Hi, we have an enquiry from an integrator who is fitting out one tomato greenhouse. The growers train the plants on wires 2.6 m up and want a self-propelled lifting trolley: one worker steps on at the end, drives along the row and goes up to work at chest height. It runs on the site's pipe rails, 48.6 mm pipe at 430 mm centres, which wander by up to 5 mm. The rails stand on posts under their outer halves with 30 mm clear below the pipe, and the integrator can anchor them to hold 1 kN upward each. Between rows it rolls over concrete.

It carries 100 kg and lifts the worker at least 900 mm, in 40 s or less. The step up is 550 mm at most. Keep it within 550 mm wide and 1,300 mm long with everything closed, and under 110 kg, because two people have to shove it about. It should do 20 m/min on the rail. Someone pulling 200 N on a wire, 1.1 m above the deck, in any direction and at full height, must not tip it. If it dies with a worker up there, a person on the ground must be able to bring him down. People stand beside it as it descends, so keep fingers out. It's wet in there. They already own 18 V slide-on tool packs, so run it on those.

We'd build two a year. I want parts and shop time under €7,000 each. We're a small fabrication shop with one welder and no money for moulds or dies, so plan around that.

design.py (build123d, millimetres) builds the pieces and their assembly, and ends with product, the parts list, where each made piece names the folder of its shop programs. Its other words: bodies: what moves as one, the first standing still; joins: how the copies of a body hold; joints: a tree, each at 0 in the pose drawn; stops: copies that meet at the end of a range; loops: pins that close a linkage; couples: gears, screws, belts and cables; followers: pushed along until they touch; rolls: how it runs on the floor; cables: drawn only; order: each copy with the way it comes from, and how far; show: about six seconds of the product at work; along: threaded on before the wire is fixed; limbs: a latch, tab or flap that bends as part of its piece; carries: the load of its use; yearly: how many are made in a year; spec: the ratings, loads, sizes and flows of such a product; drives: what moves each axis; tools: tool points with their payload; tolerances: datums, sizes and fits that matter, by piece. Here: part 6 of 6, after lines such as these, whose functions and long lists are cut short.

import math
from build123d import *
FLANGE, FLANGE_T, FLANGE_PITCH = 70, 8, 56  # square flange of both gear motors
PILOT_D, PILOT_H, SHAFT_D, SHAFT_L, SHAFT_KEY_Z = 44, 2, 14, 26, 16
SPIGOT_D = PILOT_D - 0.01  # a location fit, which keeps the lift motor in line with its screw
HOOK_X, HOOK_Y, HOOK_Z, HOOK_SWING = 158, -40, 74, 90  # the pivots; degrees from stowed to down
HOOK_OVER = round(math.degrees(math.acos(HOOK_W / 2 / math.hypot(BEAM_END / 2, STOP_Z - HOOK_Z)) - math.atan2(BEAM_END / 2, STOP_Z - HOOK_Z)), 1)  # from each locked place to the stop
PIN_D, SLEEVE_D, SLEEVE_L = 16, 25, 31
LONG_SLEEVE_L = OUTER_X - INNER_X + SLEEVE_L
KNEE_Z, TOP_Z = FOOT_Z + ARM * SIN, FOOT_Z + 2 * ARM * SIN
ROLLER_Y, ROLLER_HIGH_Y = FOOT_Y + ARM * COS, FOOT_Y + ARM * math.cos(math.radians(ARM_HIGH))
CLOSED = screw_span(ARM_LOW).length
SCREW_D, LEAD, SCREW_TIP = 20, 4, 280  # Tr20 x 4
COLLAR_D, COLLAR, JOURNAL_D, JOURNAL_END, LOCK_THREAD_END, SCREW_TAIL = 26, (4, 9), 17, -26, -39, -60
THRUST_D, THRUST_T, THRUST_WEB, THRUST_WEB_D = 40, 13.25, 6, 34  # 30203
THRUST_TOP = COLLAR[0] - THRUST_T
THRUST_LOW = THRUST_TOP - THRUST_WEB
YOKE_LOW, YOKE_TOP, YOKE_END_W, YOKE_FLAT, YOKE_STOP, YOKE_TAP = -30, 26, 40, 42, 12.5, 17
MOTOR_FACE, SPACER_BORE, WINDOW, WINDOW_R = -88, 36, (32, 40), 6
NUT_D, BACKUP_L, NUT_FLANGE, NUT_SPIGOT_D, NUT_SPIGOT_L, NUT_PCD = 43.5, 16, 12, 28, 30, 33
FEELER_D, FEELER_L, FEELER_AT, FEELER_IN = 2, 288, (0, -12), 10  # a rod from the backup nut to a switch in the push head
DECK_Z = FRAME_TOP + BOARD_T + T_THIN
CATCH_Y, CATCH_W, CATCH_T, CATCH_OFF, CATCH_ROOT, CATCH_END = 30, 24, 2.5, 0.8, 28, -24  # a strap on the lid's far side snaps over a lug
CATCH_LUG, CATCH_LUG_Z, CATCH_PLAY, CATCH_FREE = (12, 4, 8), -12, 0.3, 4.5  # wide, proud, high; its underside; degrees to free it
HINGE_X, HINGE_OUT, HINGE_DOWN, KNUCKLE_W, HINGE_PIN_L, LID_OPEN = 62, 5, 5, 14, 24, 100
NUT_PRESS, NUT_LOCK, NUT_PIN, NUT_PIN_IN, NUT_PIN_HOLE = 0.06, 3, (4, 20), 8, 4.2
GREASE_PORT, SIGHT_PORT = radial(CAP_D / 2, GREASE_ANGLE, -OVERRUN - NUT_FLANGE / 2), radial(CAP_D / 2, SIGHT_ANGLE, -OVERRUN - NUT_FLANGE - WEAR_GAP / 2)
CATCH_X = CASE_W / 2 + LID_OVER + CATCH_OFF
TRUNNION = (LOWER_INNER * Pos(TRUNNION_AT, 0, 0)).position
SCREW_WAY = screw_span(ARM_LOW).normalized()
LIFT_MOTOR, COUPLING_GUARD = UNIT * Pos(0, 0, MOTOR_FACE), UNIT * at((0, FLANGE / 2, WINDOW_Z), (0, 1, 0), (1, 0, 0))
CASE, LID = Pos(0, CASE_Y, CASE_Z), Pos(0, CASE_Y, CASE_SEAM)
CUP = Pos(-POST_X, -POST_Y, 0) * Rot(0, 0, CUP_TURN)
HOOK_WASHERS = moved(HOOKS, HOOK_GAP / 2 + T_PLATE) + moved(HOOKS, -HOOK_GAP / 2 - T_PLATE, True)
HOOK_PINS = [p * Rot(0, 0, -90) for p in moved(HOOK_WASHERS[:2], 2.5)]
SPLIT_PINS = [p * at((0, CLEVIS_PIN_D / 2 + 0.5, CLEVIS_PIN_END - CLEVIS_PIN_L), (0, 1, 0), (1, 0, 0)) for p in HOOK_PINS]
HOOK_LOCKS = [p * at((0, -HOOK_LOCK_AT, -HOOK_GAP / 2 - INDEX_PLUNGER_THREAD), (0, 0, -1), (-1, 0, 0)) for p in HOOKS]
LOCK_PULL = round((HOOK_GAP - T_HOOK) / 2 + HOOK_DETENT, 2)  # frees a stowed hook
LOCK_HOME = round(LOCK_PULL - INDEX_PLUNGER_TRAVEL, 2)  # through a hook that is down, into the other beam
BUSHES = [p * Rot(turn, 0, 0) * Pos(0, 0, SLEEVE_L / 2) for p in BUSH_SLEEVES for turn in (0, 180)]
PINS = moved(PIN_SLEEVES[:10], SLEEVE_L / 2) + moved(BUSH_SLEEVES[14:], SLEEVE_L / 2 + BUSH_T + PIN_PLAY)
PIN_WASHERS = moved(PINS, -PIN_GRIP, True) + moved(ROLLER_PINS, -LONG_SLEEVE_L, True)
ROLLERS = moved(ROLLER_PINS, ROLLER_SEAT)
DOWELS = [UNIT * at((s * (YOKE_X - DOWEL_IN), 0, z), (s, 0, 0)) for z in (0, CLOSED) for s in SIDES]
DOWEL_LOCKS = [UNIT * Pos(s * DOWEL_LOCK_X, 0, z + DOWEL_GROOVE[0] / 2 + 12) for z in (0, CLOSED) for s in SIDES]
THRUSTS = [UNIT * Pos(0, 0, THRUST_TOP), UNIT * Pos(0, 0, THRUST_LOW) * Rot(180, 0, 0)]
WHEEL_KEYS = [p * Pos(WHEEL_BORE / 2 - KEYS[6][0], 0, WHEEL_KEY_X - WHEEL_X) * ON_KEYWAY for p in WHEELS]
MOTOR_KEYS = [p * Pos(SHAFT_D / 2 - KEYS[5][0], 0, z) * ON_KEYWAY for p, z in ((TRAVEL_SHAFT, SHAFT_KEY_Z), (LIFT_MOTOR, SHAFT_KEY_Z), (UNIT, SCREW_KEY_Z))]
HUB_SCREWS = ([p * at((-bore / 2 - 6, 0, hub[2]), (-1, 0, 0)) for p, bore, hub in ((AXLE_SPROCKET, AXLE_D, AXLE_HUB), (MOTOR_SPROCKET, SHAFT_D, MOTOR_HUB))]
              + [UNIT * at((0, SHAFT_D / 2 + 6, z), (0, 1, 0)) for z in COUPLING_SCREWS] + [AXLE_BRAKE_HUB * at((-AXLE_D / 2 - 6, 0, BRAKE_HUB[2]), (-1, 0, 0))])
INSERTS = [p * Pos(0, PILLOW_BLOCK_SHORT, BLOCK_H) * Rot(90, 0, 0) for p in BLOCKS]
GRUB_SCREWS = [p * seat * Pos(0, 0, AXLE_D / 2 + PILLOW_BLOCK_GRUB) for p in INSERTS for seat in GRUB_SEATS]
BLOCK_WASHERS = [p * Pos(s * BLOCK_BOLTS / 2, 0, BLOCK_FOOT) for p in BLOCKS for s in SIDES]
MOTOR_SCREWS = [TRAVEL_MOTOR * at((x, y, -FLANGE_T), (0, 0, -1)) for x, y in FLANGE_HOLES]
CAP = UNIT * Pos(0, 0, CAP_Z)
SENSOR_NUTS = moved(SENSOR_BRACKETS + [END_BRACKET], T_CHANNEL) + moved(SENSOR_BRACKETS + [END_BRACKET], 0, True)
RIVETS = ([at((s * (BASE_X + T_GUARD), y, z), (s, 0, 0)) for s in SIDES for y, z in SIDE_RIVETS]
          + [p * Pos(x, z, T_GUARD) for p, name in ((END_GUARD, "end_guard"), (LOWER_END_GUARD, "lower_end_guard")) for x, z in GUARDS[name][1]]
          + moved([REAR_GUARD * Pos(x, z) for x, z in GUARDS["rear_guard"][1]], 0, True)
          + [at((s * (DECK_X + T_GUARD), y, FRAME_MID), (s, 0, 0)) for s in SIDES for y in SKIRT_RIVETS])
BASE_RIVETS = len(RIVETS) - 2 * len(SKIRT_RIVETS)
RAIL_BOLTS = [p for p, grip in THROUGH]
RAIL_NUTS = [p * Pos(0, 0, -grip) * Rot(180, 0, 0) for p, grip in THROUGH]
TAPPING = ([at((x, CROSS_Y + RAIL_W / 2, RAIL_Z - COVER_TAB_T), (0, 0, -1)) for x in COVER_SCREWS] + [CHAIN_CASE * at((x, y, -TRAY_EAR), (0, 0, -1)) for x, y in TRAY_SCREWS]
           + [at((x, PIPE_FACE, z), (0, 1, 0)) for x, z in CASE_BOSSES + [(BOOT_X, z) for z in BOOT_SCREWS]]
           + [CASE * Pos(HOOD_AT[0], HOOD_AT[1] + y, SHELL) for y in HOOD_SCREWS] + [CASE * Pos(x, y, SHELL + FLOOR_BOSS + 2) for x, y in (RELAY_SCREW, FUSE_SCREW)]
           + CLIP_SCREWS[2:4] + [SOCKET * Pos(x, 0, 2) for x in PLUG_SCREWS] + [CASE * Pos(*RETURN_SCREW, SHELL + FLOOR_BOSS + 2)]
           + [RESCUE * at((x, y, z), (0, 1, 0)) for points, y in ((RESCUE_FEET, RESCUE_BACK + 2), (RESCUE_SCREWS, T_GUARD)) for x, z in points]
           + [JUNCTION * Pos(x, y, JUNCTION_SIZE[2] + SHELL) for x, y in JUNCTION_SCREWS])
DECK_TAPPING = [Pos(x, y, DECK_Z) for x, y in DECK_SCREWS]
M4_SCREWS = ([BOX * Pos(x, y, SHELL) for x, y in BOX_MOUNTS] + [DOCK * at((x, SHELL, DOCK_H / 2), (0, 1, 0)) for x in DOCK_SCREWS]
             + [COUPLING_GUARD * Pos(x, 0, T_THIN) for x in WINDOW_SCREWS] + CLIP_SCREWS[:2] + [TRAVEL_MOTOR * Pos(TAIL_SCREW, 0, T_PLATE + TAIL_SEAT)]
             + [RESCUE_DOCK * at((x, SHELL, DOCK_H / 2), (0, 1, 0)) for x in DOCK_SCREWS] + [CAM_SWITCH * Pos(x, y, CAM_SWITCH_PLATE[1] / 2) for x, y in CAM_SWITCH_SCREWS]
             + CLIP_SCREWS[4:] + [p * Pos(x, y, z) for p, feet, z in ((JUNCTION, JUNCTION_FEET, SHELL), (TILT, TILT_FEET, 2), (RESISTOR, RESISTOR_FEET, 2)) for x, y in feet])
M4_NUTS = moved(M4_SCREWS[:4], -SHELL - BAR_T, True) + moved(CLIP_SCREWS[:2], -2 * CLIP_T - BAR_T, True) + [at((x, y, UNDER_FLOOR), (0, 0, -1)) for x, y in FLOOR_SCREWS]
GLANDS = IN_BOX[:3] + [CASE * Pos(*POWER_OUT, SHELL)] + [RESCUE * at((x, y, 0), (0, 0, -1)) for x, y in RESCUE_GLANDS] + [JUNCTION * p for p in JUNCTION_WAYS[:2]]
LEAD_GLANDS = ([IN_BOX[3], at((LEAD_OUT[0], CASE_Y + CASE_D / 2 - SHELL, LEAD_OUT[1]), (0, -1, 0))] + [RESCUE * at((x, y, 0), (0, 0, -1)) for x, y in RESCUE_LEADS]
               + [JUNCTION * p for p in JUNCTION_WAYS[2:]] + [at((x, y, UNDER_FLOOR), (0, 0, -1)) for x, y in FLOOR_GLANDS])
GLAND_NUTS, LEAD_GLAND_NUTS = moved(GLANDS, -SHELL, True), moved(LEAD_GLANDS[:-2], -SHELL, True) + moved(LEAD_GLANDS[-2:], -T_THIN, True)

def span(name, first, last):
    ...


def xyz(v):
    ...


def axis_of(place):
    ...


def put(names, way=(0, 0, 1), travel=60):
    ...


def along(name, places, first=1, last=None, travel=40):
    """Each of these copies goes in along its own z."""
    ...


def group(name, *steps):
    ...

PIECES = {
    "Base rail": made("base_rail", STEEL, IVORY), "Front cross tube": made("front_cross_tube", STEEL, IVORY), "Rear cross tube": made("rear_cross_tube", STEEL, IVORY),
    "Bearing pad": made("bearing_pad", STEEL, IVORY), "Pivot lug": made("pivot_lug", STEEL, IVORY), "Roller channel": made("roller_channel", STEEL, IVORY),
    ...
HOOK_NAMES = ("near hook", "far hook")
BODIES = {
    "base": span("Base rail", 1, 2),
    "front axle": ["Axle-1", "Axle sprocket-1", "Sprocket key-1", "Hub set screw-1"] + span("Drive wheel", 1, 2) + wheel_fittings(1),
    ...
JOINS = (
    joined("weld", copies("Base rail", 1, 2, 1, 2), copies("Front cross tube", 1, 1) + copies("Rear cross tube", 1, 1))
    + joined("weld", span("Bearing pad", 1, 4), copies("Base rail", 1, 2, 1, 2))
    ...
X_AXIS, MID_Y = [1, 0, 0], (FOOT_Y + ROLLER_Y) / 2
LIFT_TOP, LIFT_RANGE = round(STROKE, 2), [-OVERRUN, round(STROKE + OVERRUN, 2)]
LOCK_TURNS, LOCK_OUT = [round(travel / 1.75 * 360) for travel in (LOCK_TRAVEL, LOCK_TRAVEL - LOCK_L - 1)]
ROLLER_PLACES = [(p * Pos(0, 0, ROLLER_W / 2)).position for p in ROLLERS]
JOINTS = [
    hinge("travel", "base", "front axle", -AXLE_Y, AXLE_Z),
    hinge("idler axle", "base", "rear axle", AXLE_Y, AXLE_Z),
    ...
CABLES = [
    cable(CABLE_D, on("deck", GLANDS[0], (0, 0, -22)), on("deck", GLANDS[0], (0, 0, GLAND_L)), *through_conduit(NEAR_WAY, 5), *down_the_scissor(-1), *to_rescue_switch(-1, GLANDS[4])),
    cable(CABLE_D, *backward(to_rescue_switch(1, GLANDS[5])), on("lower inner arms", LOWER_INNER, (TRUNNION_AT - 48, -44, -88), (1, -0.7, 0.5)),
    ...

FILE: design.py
LEFT, RIGHT, FRONT, REAR, BELOW = (-1, 0, 0), (1, 0, 0), (0, -1, 0), (0, 1, 0), (0, 0, -1)
OUT, BACK = tuple(SCREW_WAY), tuple(-SCREW_WAY)


def each(name, first, last, travel=60):
    """Pairs of copies, from the left and from the right."""
    return [put(f"{name}-{n}", LEFT if n % 2 else RIGHT, travel) for n in range(first, last + 1)]


def pinned(first, last):
    return along("Pivot pin", PINS, first, last, 95) + along("Pin washer", PIN_WASHERS, first, last, 22) + along("Pin lock nut", PIN_WASHERS, first, last, 22)


def rollers(first):
    steps = each("Roller pin", first, first + 1, 100) + along("Pin washer", PIN_WASHERS, first + 12, first + 13, 22) + along("Pin lock nut", PIN_WASHERS, first + 12, first + 13, 22)
    steps += [put([f"Roller inner ring-{n}", f"Roller outer ring-{n}"], axis_of(ROLLERS[n - 1]), 20) for n in (first, first + 1)]
    return steps + along("Roller circlip", ROLLERS, first, first + 1, 6)


def axle_set(wheel_name, first):
    steps = [put([f"Pillow block-{n}", f"Pillow block outer ring-{n}", f"Pillow block inner ring-{n}"], LEFT if n % 2 else RIGHT, 130) for n in (first, first + 1)]
    steps += [{"put": [f"Pillow block set screw-{n + 1}"], "path": [xyz(Plane(GRUB_SCREWS[n]).z_dir * 4.4), xyz(Plane(INSERTS[n // 2]).z_dir * 25)]} for n in range(2 * first - 2, 2 * first + 2)]
    steps += each("Wheel shim", first, first + 1, 65) + along("Wheel key", WHEEL_KEYS, first, first + 1, 10) + each(wheel_name, 1, 2, 70)
    return steps + each("Wheel washer", first, first + 1, 20) + each("Wheel locking washer", first, first + 1, 20) + each("Wheel screw", first, first + 1, 35)


def formed(names, how):
    return [{"put": [name], "in_place": how} for name in names]


# Set screws, the guide cap, and all machine screws without a lock nut or locking washer go in with medium thread lock; screw, nuts and thrust bearings are greased.
# Welding, facing, line reaming and coating of each frame come before anything is fitted to it. The chain is closed with a connecting link.
# Each hook lock is screwed in until its end is flush inside its beam. The lift nut is pressed in over a rod that lines its feeler hole up with the push head's.
ORDER = group(
    "trolley",
    put("Front cross tube-1"), put("Rear cross tube-1"), each("Base rail", 1, 2), put(span("Bearing pad", 1, 4), BELOW, 20), put(span("Roller channel", 1, 2)),
    put(span("Pivot lug", 1, 2)), each("Pin sleeve", 1, 2, 40), put("Motor plate-1", REAR), put(span("Switch bracket", 1, 2), LEFT, 20),
    put(span("Bottom switch bracket", 1, 2)), put("Lock boss-1", RIGHT, 20), put("Brake plate-1", FRONT, 20),
    put("Floor plate-1", BELOW, 20), put(span("Hook beam", 1, 2), BELOW, 20), each("Hook stop", 1, 2, 40),
    put("Chain cover-1", BELOW), along("Tapping screw", TAPPING, 1, 2, 20),
    group("front axle", put("Axle-1"), put("Sprocket key-1", axis_of(WHEEL_KEYS[0]), 10), put("Axle sprocket-1", RIGHT, 210), along("Hub set screw", HUB_SCREWS, 1, 1, 15), axle_set("Drive wheel", 1)),
    put("@front axle", BELOW, 120),
    group("rear axle", put("Axle-2"), put("Sprocket key-2", travel=10), put(["Rear brake-1", "Rear brake hub-1"], RIGHT, 210), along("Hub set screw", HUB_SCREWS, 5, 5, 15), axle_set("Idler wheel", 3)),
    put("@rear axle", BELOW, 120),
    along("Block washer", BLOCK_WASHERS), along("Block bolt", BLOCK_WASHERS), put(span("Brake screw", 1, 3), LEFT, 25),
    group("travel drive", put(["Travel motor-1", "Travel motor shaft-1"]), along("Motor key", MOTOR_KEYS, 1, 1, 10)),
    {"put": ["@travel drive"], "path": [[-27, 0, 0], [0, 0, -100]]}, put("Motor clamp-1", RIGHT, 30), along("Motor screw", MOTOR_SCREWS, travel=25),
    put("Motor sprocket-1", RIGHT, 30), along("Hub set screw", HUB_SCREWS, 2, 2, 12),
    formed(["Chain-1"], "wound"), put("Chain tray-1", BELOW, 110), along("Tapping screw", TAPPING, 3, 4, 20), along("Mounting screw", M4_SCREWS, 11, 11, 25),
    put(span("Rail hook", 1, 2), BELOW, 70), along("Hook washer", HOOK_WASHERS, travel=15), along("Hook pin", HOOK_PINS), along("Hook split pin", SPLIT_PINS, travel=25),
    *[[group(name + " lock", put([f"Hook lock-{n}", f"Hook lock pin-{n}"]), put(f"Hook lock nut-{n}", axis_of(p * Rot(180, 0, 0)), 35)), put(f"@{name} lock", axis_of(p), 20)] for n, (name, p) in enumerate(zip(HOOK_NAMES, HOOK_LOCKS), 1)],
    along("Lead gland", LEAD_GLANDS, 13, 14, 15), along("Lead gland nut", LEAD_GLAND_NUTS, 13, 14, 10),
    group("junction box", put("Junction box-1"), along("Cable gland", GLANDS, 7, 8, 15), along("Gland nut", GLAND_NUTS, 7, 8, 8),
          along("Lead gland", LEAD_GLANDS, 5, 12, 15), along("Lead gland nut", LEAD_GLAND_NUTS, 5, 12, 8), put("Junction terminal strip-1"), put(span("Terminal strip screw", 1, 2))),
    put("@junction box"), put(span("Conduit clip", 5, 8) + ["Tilt switch-1", "Rescue resistor-1"]), along("Mounting screw", M4_SCREWS, 18, 27, 50), along("Mounting lock nut", M4_NUTS, 7, 16, 15),
    put("Junction box lid-1"), along("Tapping screw", TAPPING, 27, 30, 30),
    put(["Closing switch-1", *span("Limit switch", 1, 2)]), along("Limit switch nut", SENSOR_NUTS, 5, 7, 20),
    group("end switch", put(["Rescue end switch-1", "Rescue end switch plunger-1"]), put("Limit switch nut-8")), {"put": ["@end switch"], "path": [[0, 0, -32], [-45, 0, 0], [0, 0, 120]]},
    along("Limit switch nut", SENSOR_NUTS, 1, 4),
    group("lower outer frame", put("Outer cross tube-1"), each("Scissor arm", 1, 2), each("Pin sleeve", 3, 6), each("Roller sleeve", 1, 2, 70), rollers(1)),
    {"put": ["@lower outer frame"], "path": [[0, 35, 0], [0, 0, 200]]},
    group("lower inner frame",
          put(span("Inner cross tube", 1, 2)), each("Trunnion arm", 1, 2), each("Bush sleeve", 1, 8), along("Pivot bush", BUSHES, 1, 16, 16),
          group("screw unit",
                put("Thrust yoke-1"), along("Thrust bearing outer ring", THRUSTS),
                group("screw", put("Lead screw-1"), put("Thrust bearing inner ring-1", BACK, 70)), put("@screw", OUT, 100),
                put("Thrust bearing inner ring-2", BACK, 50), put("Bearing nut, thread lock-1", BACK, 40), along("Motor key", MOTOR_KEYS, 3, 3, 10), put("Coupling-1", BACK, 30), put("Motor spacer-1", BACK, 60),
                group("lift drive", put(["Lift motor-1", "Lift motor shaft-1"]), along("Motor key", MOTOR_KEYS, 2, 2, 10)), put("@lift drive", BACK, 40),
                put(span("Spacer screw", 1, 4), BACK, 180), along("Hub set screw", HUB_SCREWS, 3, 4, 30), put("Coupling guard-1", axis_of(COUPLING_GUARD), 20), along("Mounting screw", M4_SCREWS, 7, 8, 20),
                group("ram",
                      group("rod", put("Push head-1"), put("Push tube-1", BACK)), put("@rod"),
                      group("cap", put("Guide cap-1"), formed(["Wiper ring-1"], "opened"), put("Grease nipple-1", axis_of(CAP * GREASE_PORT), 10), put("Sight plug-1", axis_of(CAP * SIGHT_PORT), 10)),
                      put("@cap", BACK, 240),
                      put("Lift nut-1", BACK, 40), put("Nut set screw-1", LEFT, 10), put("Nut set screw-2", RIGHT, 10), put(span("Backup nut pin", 1, 3), BACK, 20),
                      group("backup nut", put("Backup nut-1"), put("Wear feeler-1", OUT, 15)), put("@backup nut", BACK, FEELER_L), put("Nut switch-1", OUT, 25), put("Nut switch lock nut-1", OUT, 25),
                      group("tube", put("Outer tube-1"), put("Tube flange-1", BACK, 20)), put("@tube", BACK, 240)),
                put("@ram", OUT, 280), put(span("Flange screw", 1, 4), OUT, 25)),
          {"put": ["@screw unit"], "path": [xyz(SCREW_WAY * 130), [0, 0, 300]]},
          along("Trunnion pin", DOWELS, 1, 2, 70), along("Trunnion set screw", DOWEL_LOCKS, 1, 2, 25)),
    {"put": ["@lower inner frame"], "path": [[0, 0, 20], [0, -25, 0], [0, 0, 380]]}, pinned(1, 2), pinned(5, 6),
    group("upper inner frame", put(span("Inner cross tube", 3, 4)), each("Scissor arm", 3, 4), put(span("Horn", 1, 2)), put(span("Horn cap", 1, 2)), each("Bush sleeve", 9, 14), each("Roller sleeve", 3, 4, 70),
          along("Pivot bush", BUSHES, 17, 28, 16), rollers(3)),
    put("@upper inner frame", travel=200), pinned(3, 4), along("Trunnion pin", DOWELS, 3, 4, 70), along("Trunnion set screw", DOWEL_LOCKS, 3, 4, 25),
    group("upper outer frame", put("Outer cross tube-2"), each("Scissor arm", 5, 6), each("Pin sleeve", 7, 10), each("Bush sleeve", 15, 16), along("Pivot bush", BUSHES, 29, 32, 16)),
    {"put": ["@upper outer frame"], "path": [[0, -70, 0], [0, 0, 250]]}, pinned(7, 10), formed(span("Cable tie", 1, 6) + span("Twin cable tie", 1, 2) + span("Tube cable tie", 1, 2), "tied"),
    each("Edge strip", 1, 2), each("Lower corner strip", 1, 2), each("Rear corner strip", 1, 2), each("Upper corner strip", 1, 2),
    {"put": ["Lower side guard-1"], "path": [[-2, 0, 0], [0, -7, 7.5], [-100, 0, 0]]}, {"put": ["Far side guard-1"], "path": [[2, 0, 0], [0, -7, 7.5], [100, 0, 0]]},
    group("lock screw", put("Scissor lock screw-1"), put("Lock screw nut-1", LEFT, 30)), put("@lock screw", RIGHT, 30),
    put("Lower end guard-1", FRONT, 120), group("end guard", put("End guard-1"), put(span("Corner flap", 1, 2), REAR, 10)), put("@end guard", FRONT),
    group("rescue unit", put("Rescue box-1"), along("Cable gland", GLANDS, 5, 6, 15), {"put": span("Gland nut", 5, 6), "path": [[0, 0, 30], [0, 70, 0]]},
          put(["Spare dock-1", *span("Spare dock contact", 1, 2)], REAR, 130), along("Mounting screw", M4_SCREWS, 12, 13, 20),
          put(["Rescue breaker-1", "Rescue terminal block-1"], REAR, 70), along("Tapping screw", TAPPING, 20, 22, 70),
          along("Lead gland", LEAD_GLANDS, 3, 4, 15), along("Lead gland nut", LEAD_GLAND_NUTS, 3, 4, 6), put("Rescue sounder-1", RIGHT, 20), put("Rescue sounder nut-1", LEFT, 13),
          group("rear guard", put("Rear guard-1"), put("Rescue switch-1", FRONT), put("Rescue switch plate-1", REAR), along("Mounting screw", M4_SCREWS, 14, 17, 20), put("Rescue switch knob-1", REAR)),
          put("@rear guard", REAR, 90), along("Tapping screw", TAPPING, 23, 26, 20)),
    {"put": ["@rescue unit"], "path": [[0, 2, 0], [0, 0, 20], [0, 130, 0]]}, along("Guard rivet", RIVETS, 1, BASE_RIVETS, 10), put("Spare battery-1", REAR, 130),
    group("deck frame", put(span("Deck cross tube", 1, 2)), each("Deck side tube", 1, 2), put("Deck front tube-1"), put("Deck cross tube-3"), each("Post socket", 1, 4), put(span("Gusset", 1, 6)),
          put(span("Roller channel", 3, 4), BELOW), put(span("Pivot lug", 3, 4), BELOW), each("Pin sleeve", 11, 12, 40)),
    {"put": ["@deck frame"], "path": [[0, -29, 0], [0, 0, 120]]}, pinned(11, 12),
    group("handrail", put("Cross rail-1"), put("Front post-1", LEFT), put("Bracket post-1", RIGHT), put(span("Top rail", 1, 2) + span("Middle rail", 1, 2), REAR), put(span("Rear post", 1, 2), REAR), put(span("Post plug", 1, 4), travel=20)),
    put("Deck board-1", travel=160), put("Tread plate-1", travel=160), along("Deck screw", DECK_TAPPING),
    put("@handrail", travel=240), along("Rail bolt", RAIL_BOLTS, 1, 12, 45), [along("Rail lock nut", RAIL_NUTS, n, n, 70 if n % 3 == 2 else 10)[0] for n in range(1, 13)],
    each("Upper side guard", 1, 2), along("Guard rivet", RIVETS, BASE_RIVETS + 1, travel=10),
    put(span("Box bar", 1, 2), FRONT), put("Case bracket-1", FRONT), along("Rail bolt", RAIL_BOLTS, 13, 19, 45), along("Rail lock nut", RAIL_NUTS, 13, 19, 12),
    group("case", put("Battery case-1"), along("Cable gland", GLANDS, 4, 4, 15), along("Gland nut", GLAND_NUTS, 4, 4, 10), along("Lead gland", LEAD_GLANDS, 2, 2, 15), along("Lead gland nut", LEAD_GLAND_NUTS, 2, 2, 10),
          put("Cable hood-1", BELOW), along("Tapping screw", TAPPING, 11, 12, 110), {"put": ["Battery dock-1", *span("Battery dock contact", 1, 2)], "path": [[0, -3, 0], [0, 0, 110]]}, along("Mounting screw", M4_SCREWS, 5, 6, 30),
          put(["Contactor-1", "Fuse holder-1", "Return terminal block-1"], travel=100), along("Tapping screw", TAPPING, 13, 14, 100), along("Tapping screw", TAPPING, 19, 19, 100), put("Battery-1", travel=110),
          group("lid", put("Case lid-1"), put(["Emergency stop-1", "Emergency stop head-1"], LEFT), put("Emergency stop nut-1", RIGHT, 30), put("Emergency stop contacts-1", RIGHT, 10),
                put(span("Command button body", 1, 4) + span("Command button", 1, 4)), {"put": span("Command button nut", 1, 4), "path": [[0, 0, -34], [0, -20, 0], [0, 0, -50]]},
                group("main switch", put(["Main switch-1", "Main switch rocker-1"]), formed(["Main switch boot-1"], "opened")), put("@main switch"),
                put("Power lamp-1"), put(["Voltage display-1", "Display gasket-1"]), put("Lamp nut-1", BELOW, 30),
                put("Button socket-1", BELOW), along("Tapping screw", TAPPING, 17, 18, 60)),
          put("@lid"), each("Hinge pin", 1, 2, 30)),
    put("@case", FRONT), put("Lead boot-1", FRONT, 150), along("Tapping screw", TAPPING, 5, 10, 20),
    put("Clip cup-1", xyz(Plane(CUP).x_dir)), formed(span("Cup band", 1, 2), "opened"),
    group("control box", put("Control box-1"), along("Cable gland", GLANDS, 1, 3, 15), along("Gland nut", GLAND_NUTS, 1, 3, 10), along("Lead gland", LEAD_GLANDS, 1, 1, 15), along("Lead gland nut", LEAD_GLAND_NUTS, 1, 1, 10)),
    put("@control box", FRONT), along("Mounting screw", M4_SCREWS, 1, 4), along("Mounting lock nut", M4_NUTS, 1, 4, 15), put("Control board-1", FRONT), put(span("Board screw", 1, 4), FRONT),
    put("Box gasket-1", FRONT), group("box cover", put("Box cover-1"), put("Window pane-1", REAR)), put("@box cover", FRONT), put(span("Cover screw", 1, 4), FRONT, 70),
    put(span("Conduit clip", 1, 4), FRONT), along("Tapping screw", TAPPING, 15, 16, 20), along("Mounting screw", M4_SCREWS, 9, 10, 20), along("Mounting lock nut", M4_NUTS, 5, 6, 15),
    formed(["Near conduit-1", "Far conduit-1"], "threaded"), formed(["Near lead sleeve-1", "Far lead sleeve-1"], "threaded"),
)["steps"]

product = {
    "name": "Greenhouse lifting trolley, self-propelled on pipe rails",
    "yearly": 2,
    "pieces": PIECES,
    "bodies": BODIES,
    "joins": JOINS,
    "joints": JOINTS,
    "loops": [
        {"between": ["lower inner arms", "upper outer arms"], "at": xyz((0, ROLLER_Y, KNEE_Z)), "axis": X_AXIS},
        {"between": ["push rod", "upper inner arms"], "at": xyz(TRUNNION + SCREW_WAY * CLOSED), "axis": X_AXIS},
        *[{"between": ["base" if n < 3 else "deck", f"roller {n}"], "type": "slot", "along": [0, 1, 0], "at": xyz(p), "axis": X_AXIS} for n, p in enumerate(ROLLER_PLACES, 1)],
    ],
    "couples": [
        {"follows": "lift screw", "drive": "lift", "ratio": -360 / LEAD, "between": ["Lead screw-1", "Lift nut-1"]},
        {"follows": "lift screw", "drive": "lift", "ratio": -360 / LEAD, "between": ["Lead screw-1", "Backup nut-1"]},
        {"follows": "travel motor", "drive": "travel", "between": ["Motor sprocket-1", "Axle sprocket-1"], "belt": "Chain-1"},
    ],
    "followers": [{"joint": "rescue end switch", "between": ["Rescue end switch plunger-1", "Scissor arm-2"], "toward": -1}],

    "stops": [
        {"joint": "lift", "at": LIFT_RANGE[0], "between": ["Backup nut-1", "Thrust yoke-1"]},
        {"joint": "lift", "at": LIFT_RANGE[1], "between": ["Lift nut-1", "Guide cap-1"]},
        {"joint": "scissor lock", "at": LOCK_TURNS, "between": ["Scissor lock screw-1", "Lock screw nut-1"]},
        *[{"joint": name, "at": end, "between": [f"Rail hook-{n}", f"Hook stop-{n}"]} for n, name in enumerate(HOOK_NAMES, 1) for end in (-HOOK_OVER, HOOK_SWING + HOOK_OVER)],
        {"joint": "case lid", "at": 0, "between": ["Case lid-1", "Battery case-1"]},
        {"joint": "case lid", "at": LID_OPEN, "between": ["Case lid-1", "Battery case-1"]},
    ],
    "limbs": [{"name": "lid catch", "of": "Case lid-1", "box": [[CATCH_X - 0.2, CATCH_Y - CATCH_W, CATCH_END - 1], [CATCH_X + 10, CATCH_Y + CATCH_W, CATCH_ROOT]],
               "at": xyz((LID * Pos(CATCH_X + CATCH_T / 2, CATCH_Y, CATCH_ROOT)).position), "axis": [0, -1, 0], "range": [0, CATCH_FREE]}],
    "rolls": {"along": [0, -1, 0], "wheels": [["travel", "Drive wheel-1"], ["idler axle", "Idler wheel-1"]], "driven_by": "travel"},
    "drives": [
        {"joint": "travel", "by": ["Travel motor-1", "Travel motor shaft-1"], "rated": 12, "peak": 24, "speed": 560, "brake": True},
        # 20 N m on Tr20 x 4 at a friction of 0.12; the peak is the bridge's current limit. The screw locks itself, and the brake holds five times its back-drive.
        {"joint": "lift", "by": ["Lift motor-1", "Lift motor shaft-1"], "rated": 11000, "peak": 14000, "speed": 6.7, "brake": True},
    ],
    "tools": [{"on": "Tread plate-1", "at": [0, 0, round(DECK_Z, 1)], "payload_kg": 100}],
    "carries": [{"on": ["Tread plate-1"], "newtons": 1000}],
    "cables": CABLES,
    "order": ORDER,
    "show": [
        {"move": {name + " lock": LOCK_PULL for name in HOOK_NAMES}, "seconds": 0.2},
        {"move": {name: HOOK_SWING for name in HOOK_NAMES}, "seconds": 0.5},
        {"move": {name + " lock": LOCK_HOME for name in HOOK_NAMES}, "seconds": 0.2},
        {"move": {"travel": 500}, "seconds": 1.2},
        {"move": {"lift": LIFT_TOP}, "seconds": 2},
        {"move": {"travel": 700}, "seconds": 0.8},
        {"move": {"lift": 0}, "seconds": 1.4},
        {"move": {"travel": 0}, "seconds": 1.2},
    ],
    "tolerances": {
        "Thrust yoke": {"general": "ISO 2768-mK", "datums": [[THRUST_D / 2 - 1, 0, THRUST_LOW], [THRUST_D / 2, 0, THRUST_LOW - 5]],
                        "features": [{"at": [THRUST_D / 2, 0, THRUST_LOW - 5], "size": "JS7", "ra": 1.6}, {"at": [THRUST_D / 2, 0, THRUST_TOP + 5], "size": "JS7", "position": 0.05, "ra": 1.6},
                                     {"at": [PILOT_D / 2, 0, YOKE_LOW + 1], "size": "H7", "position": 0.02}]},
        "Motor spacer": {"general": "ISO 2768-mK", "datums": [[FLANGE / 2 - 5, 0, MOTOR_FACE], [PILOT_D / 2, 0, MOTOR_FACE + 1]],
                         "features": [{"at": [PILOT_D / 2, 0, MOTOR_FACE + 1], "size": "H7"}, {"at": [SPIGOT_D / 2, 0, YOKE_LOW + 0.7], "size": "h7", "position": 0.05}]},
        "Lead screw": {"general": "ISO 2768-mK", "datums": [[COLLAR_D / 2 - 1, 0, COLLAR[0]], [JOURNAL_D / 2, 0, 0]], "features": [{"at": [JOURNAL_D / 2, 0, 0], "size": "js6", "ra": 0.8}]},
        "Lift nut": {"general": "ISO 2768-mK", "features": [{"at": [(NUT_SPIGOT_D + NUT_PRESS) / 2, 0, NUT_FLANGE + 5], "size": "h6"}]},
        "Push tube": {"general": "ISO 2768-mK", "features": [{"at": [0, NUT_SPIGOT_D / 2, 5], "size": "H6"}]},
        # The sleeves are faced after welding, to 0.1 from the frame's middle plane, so the frames nest with 0.3 to 0.7 a side.
        **{name: {"general": "ISO 2768-mK", "datums": [[SLEEVE_D / 2 - 1, 0, -length / 2]], "features": [{"at": [SLEEVE_D / 2 - 1, 0, length / 2], "place": 0.1}]}
           for name, length in (("Bush sleeve", SLEEVE_L), ("Pin sleeve", SLEEVE_L), ("Roller sleeve", LONG_SLEEVE_L))},
    },
    "spec": {"grams": 90000, "volts": 18, "use": "greenhouse, wet"},
}
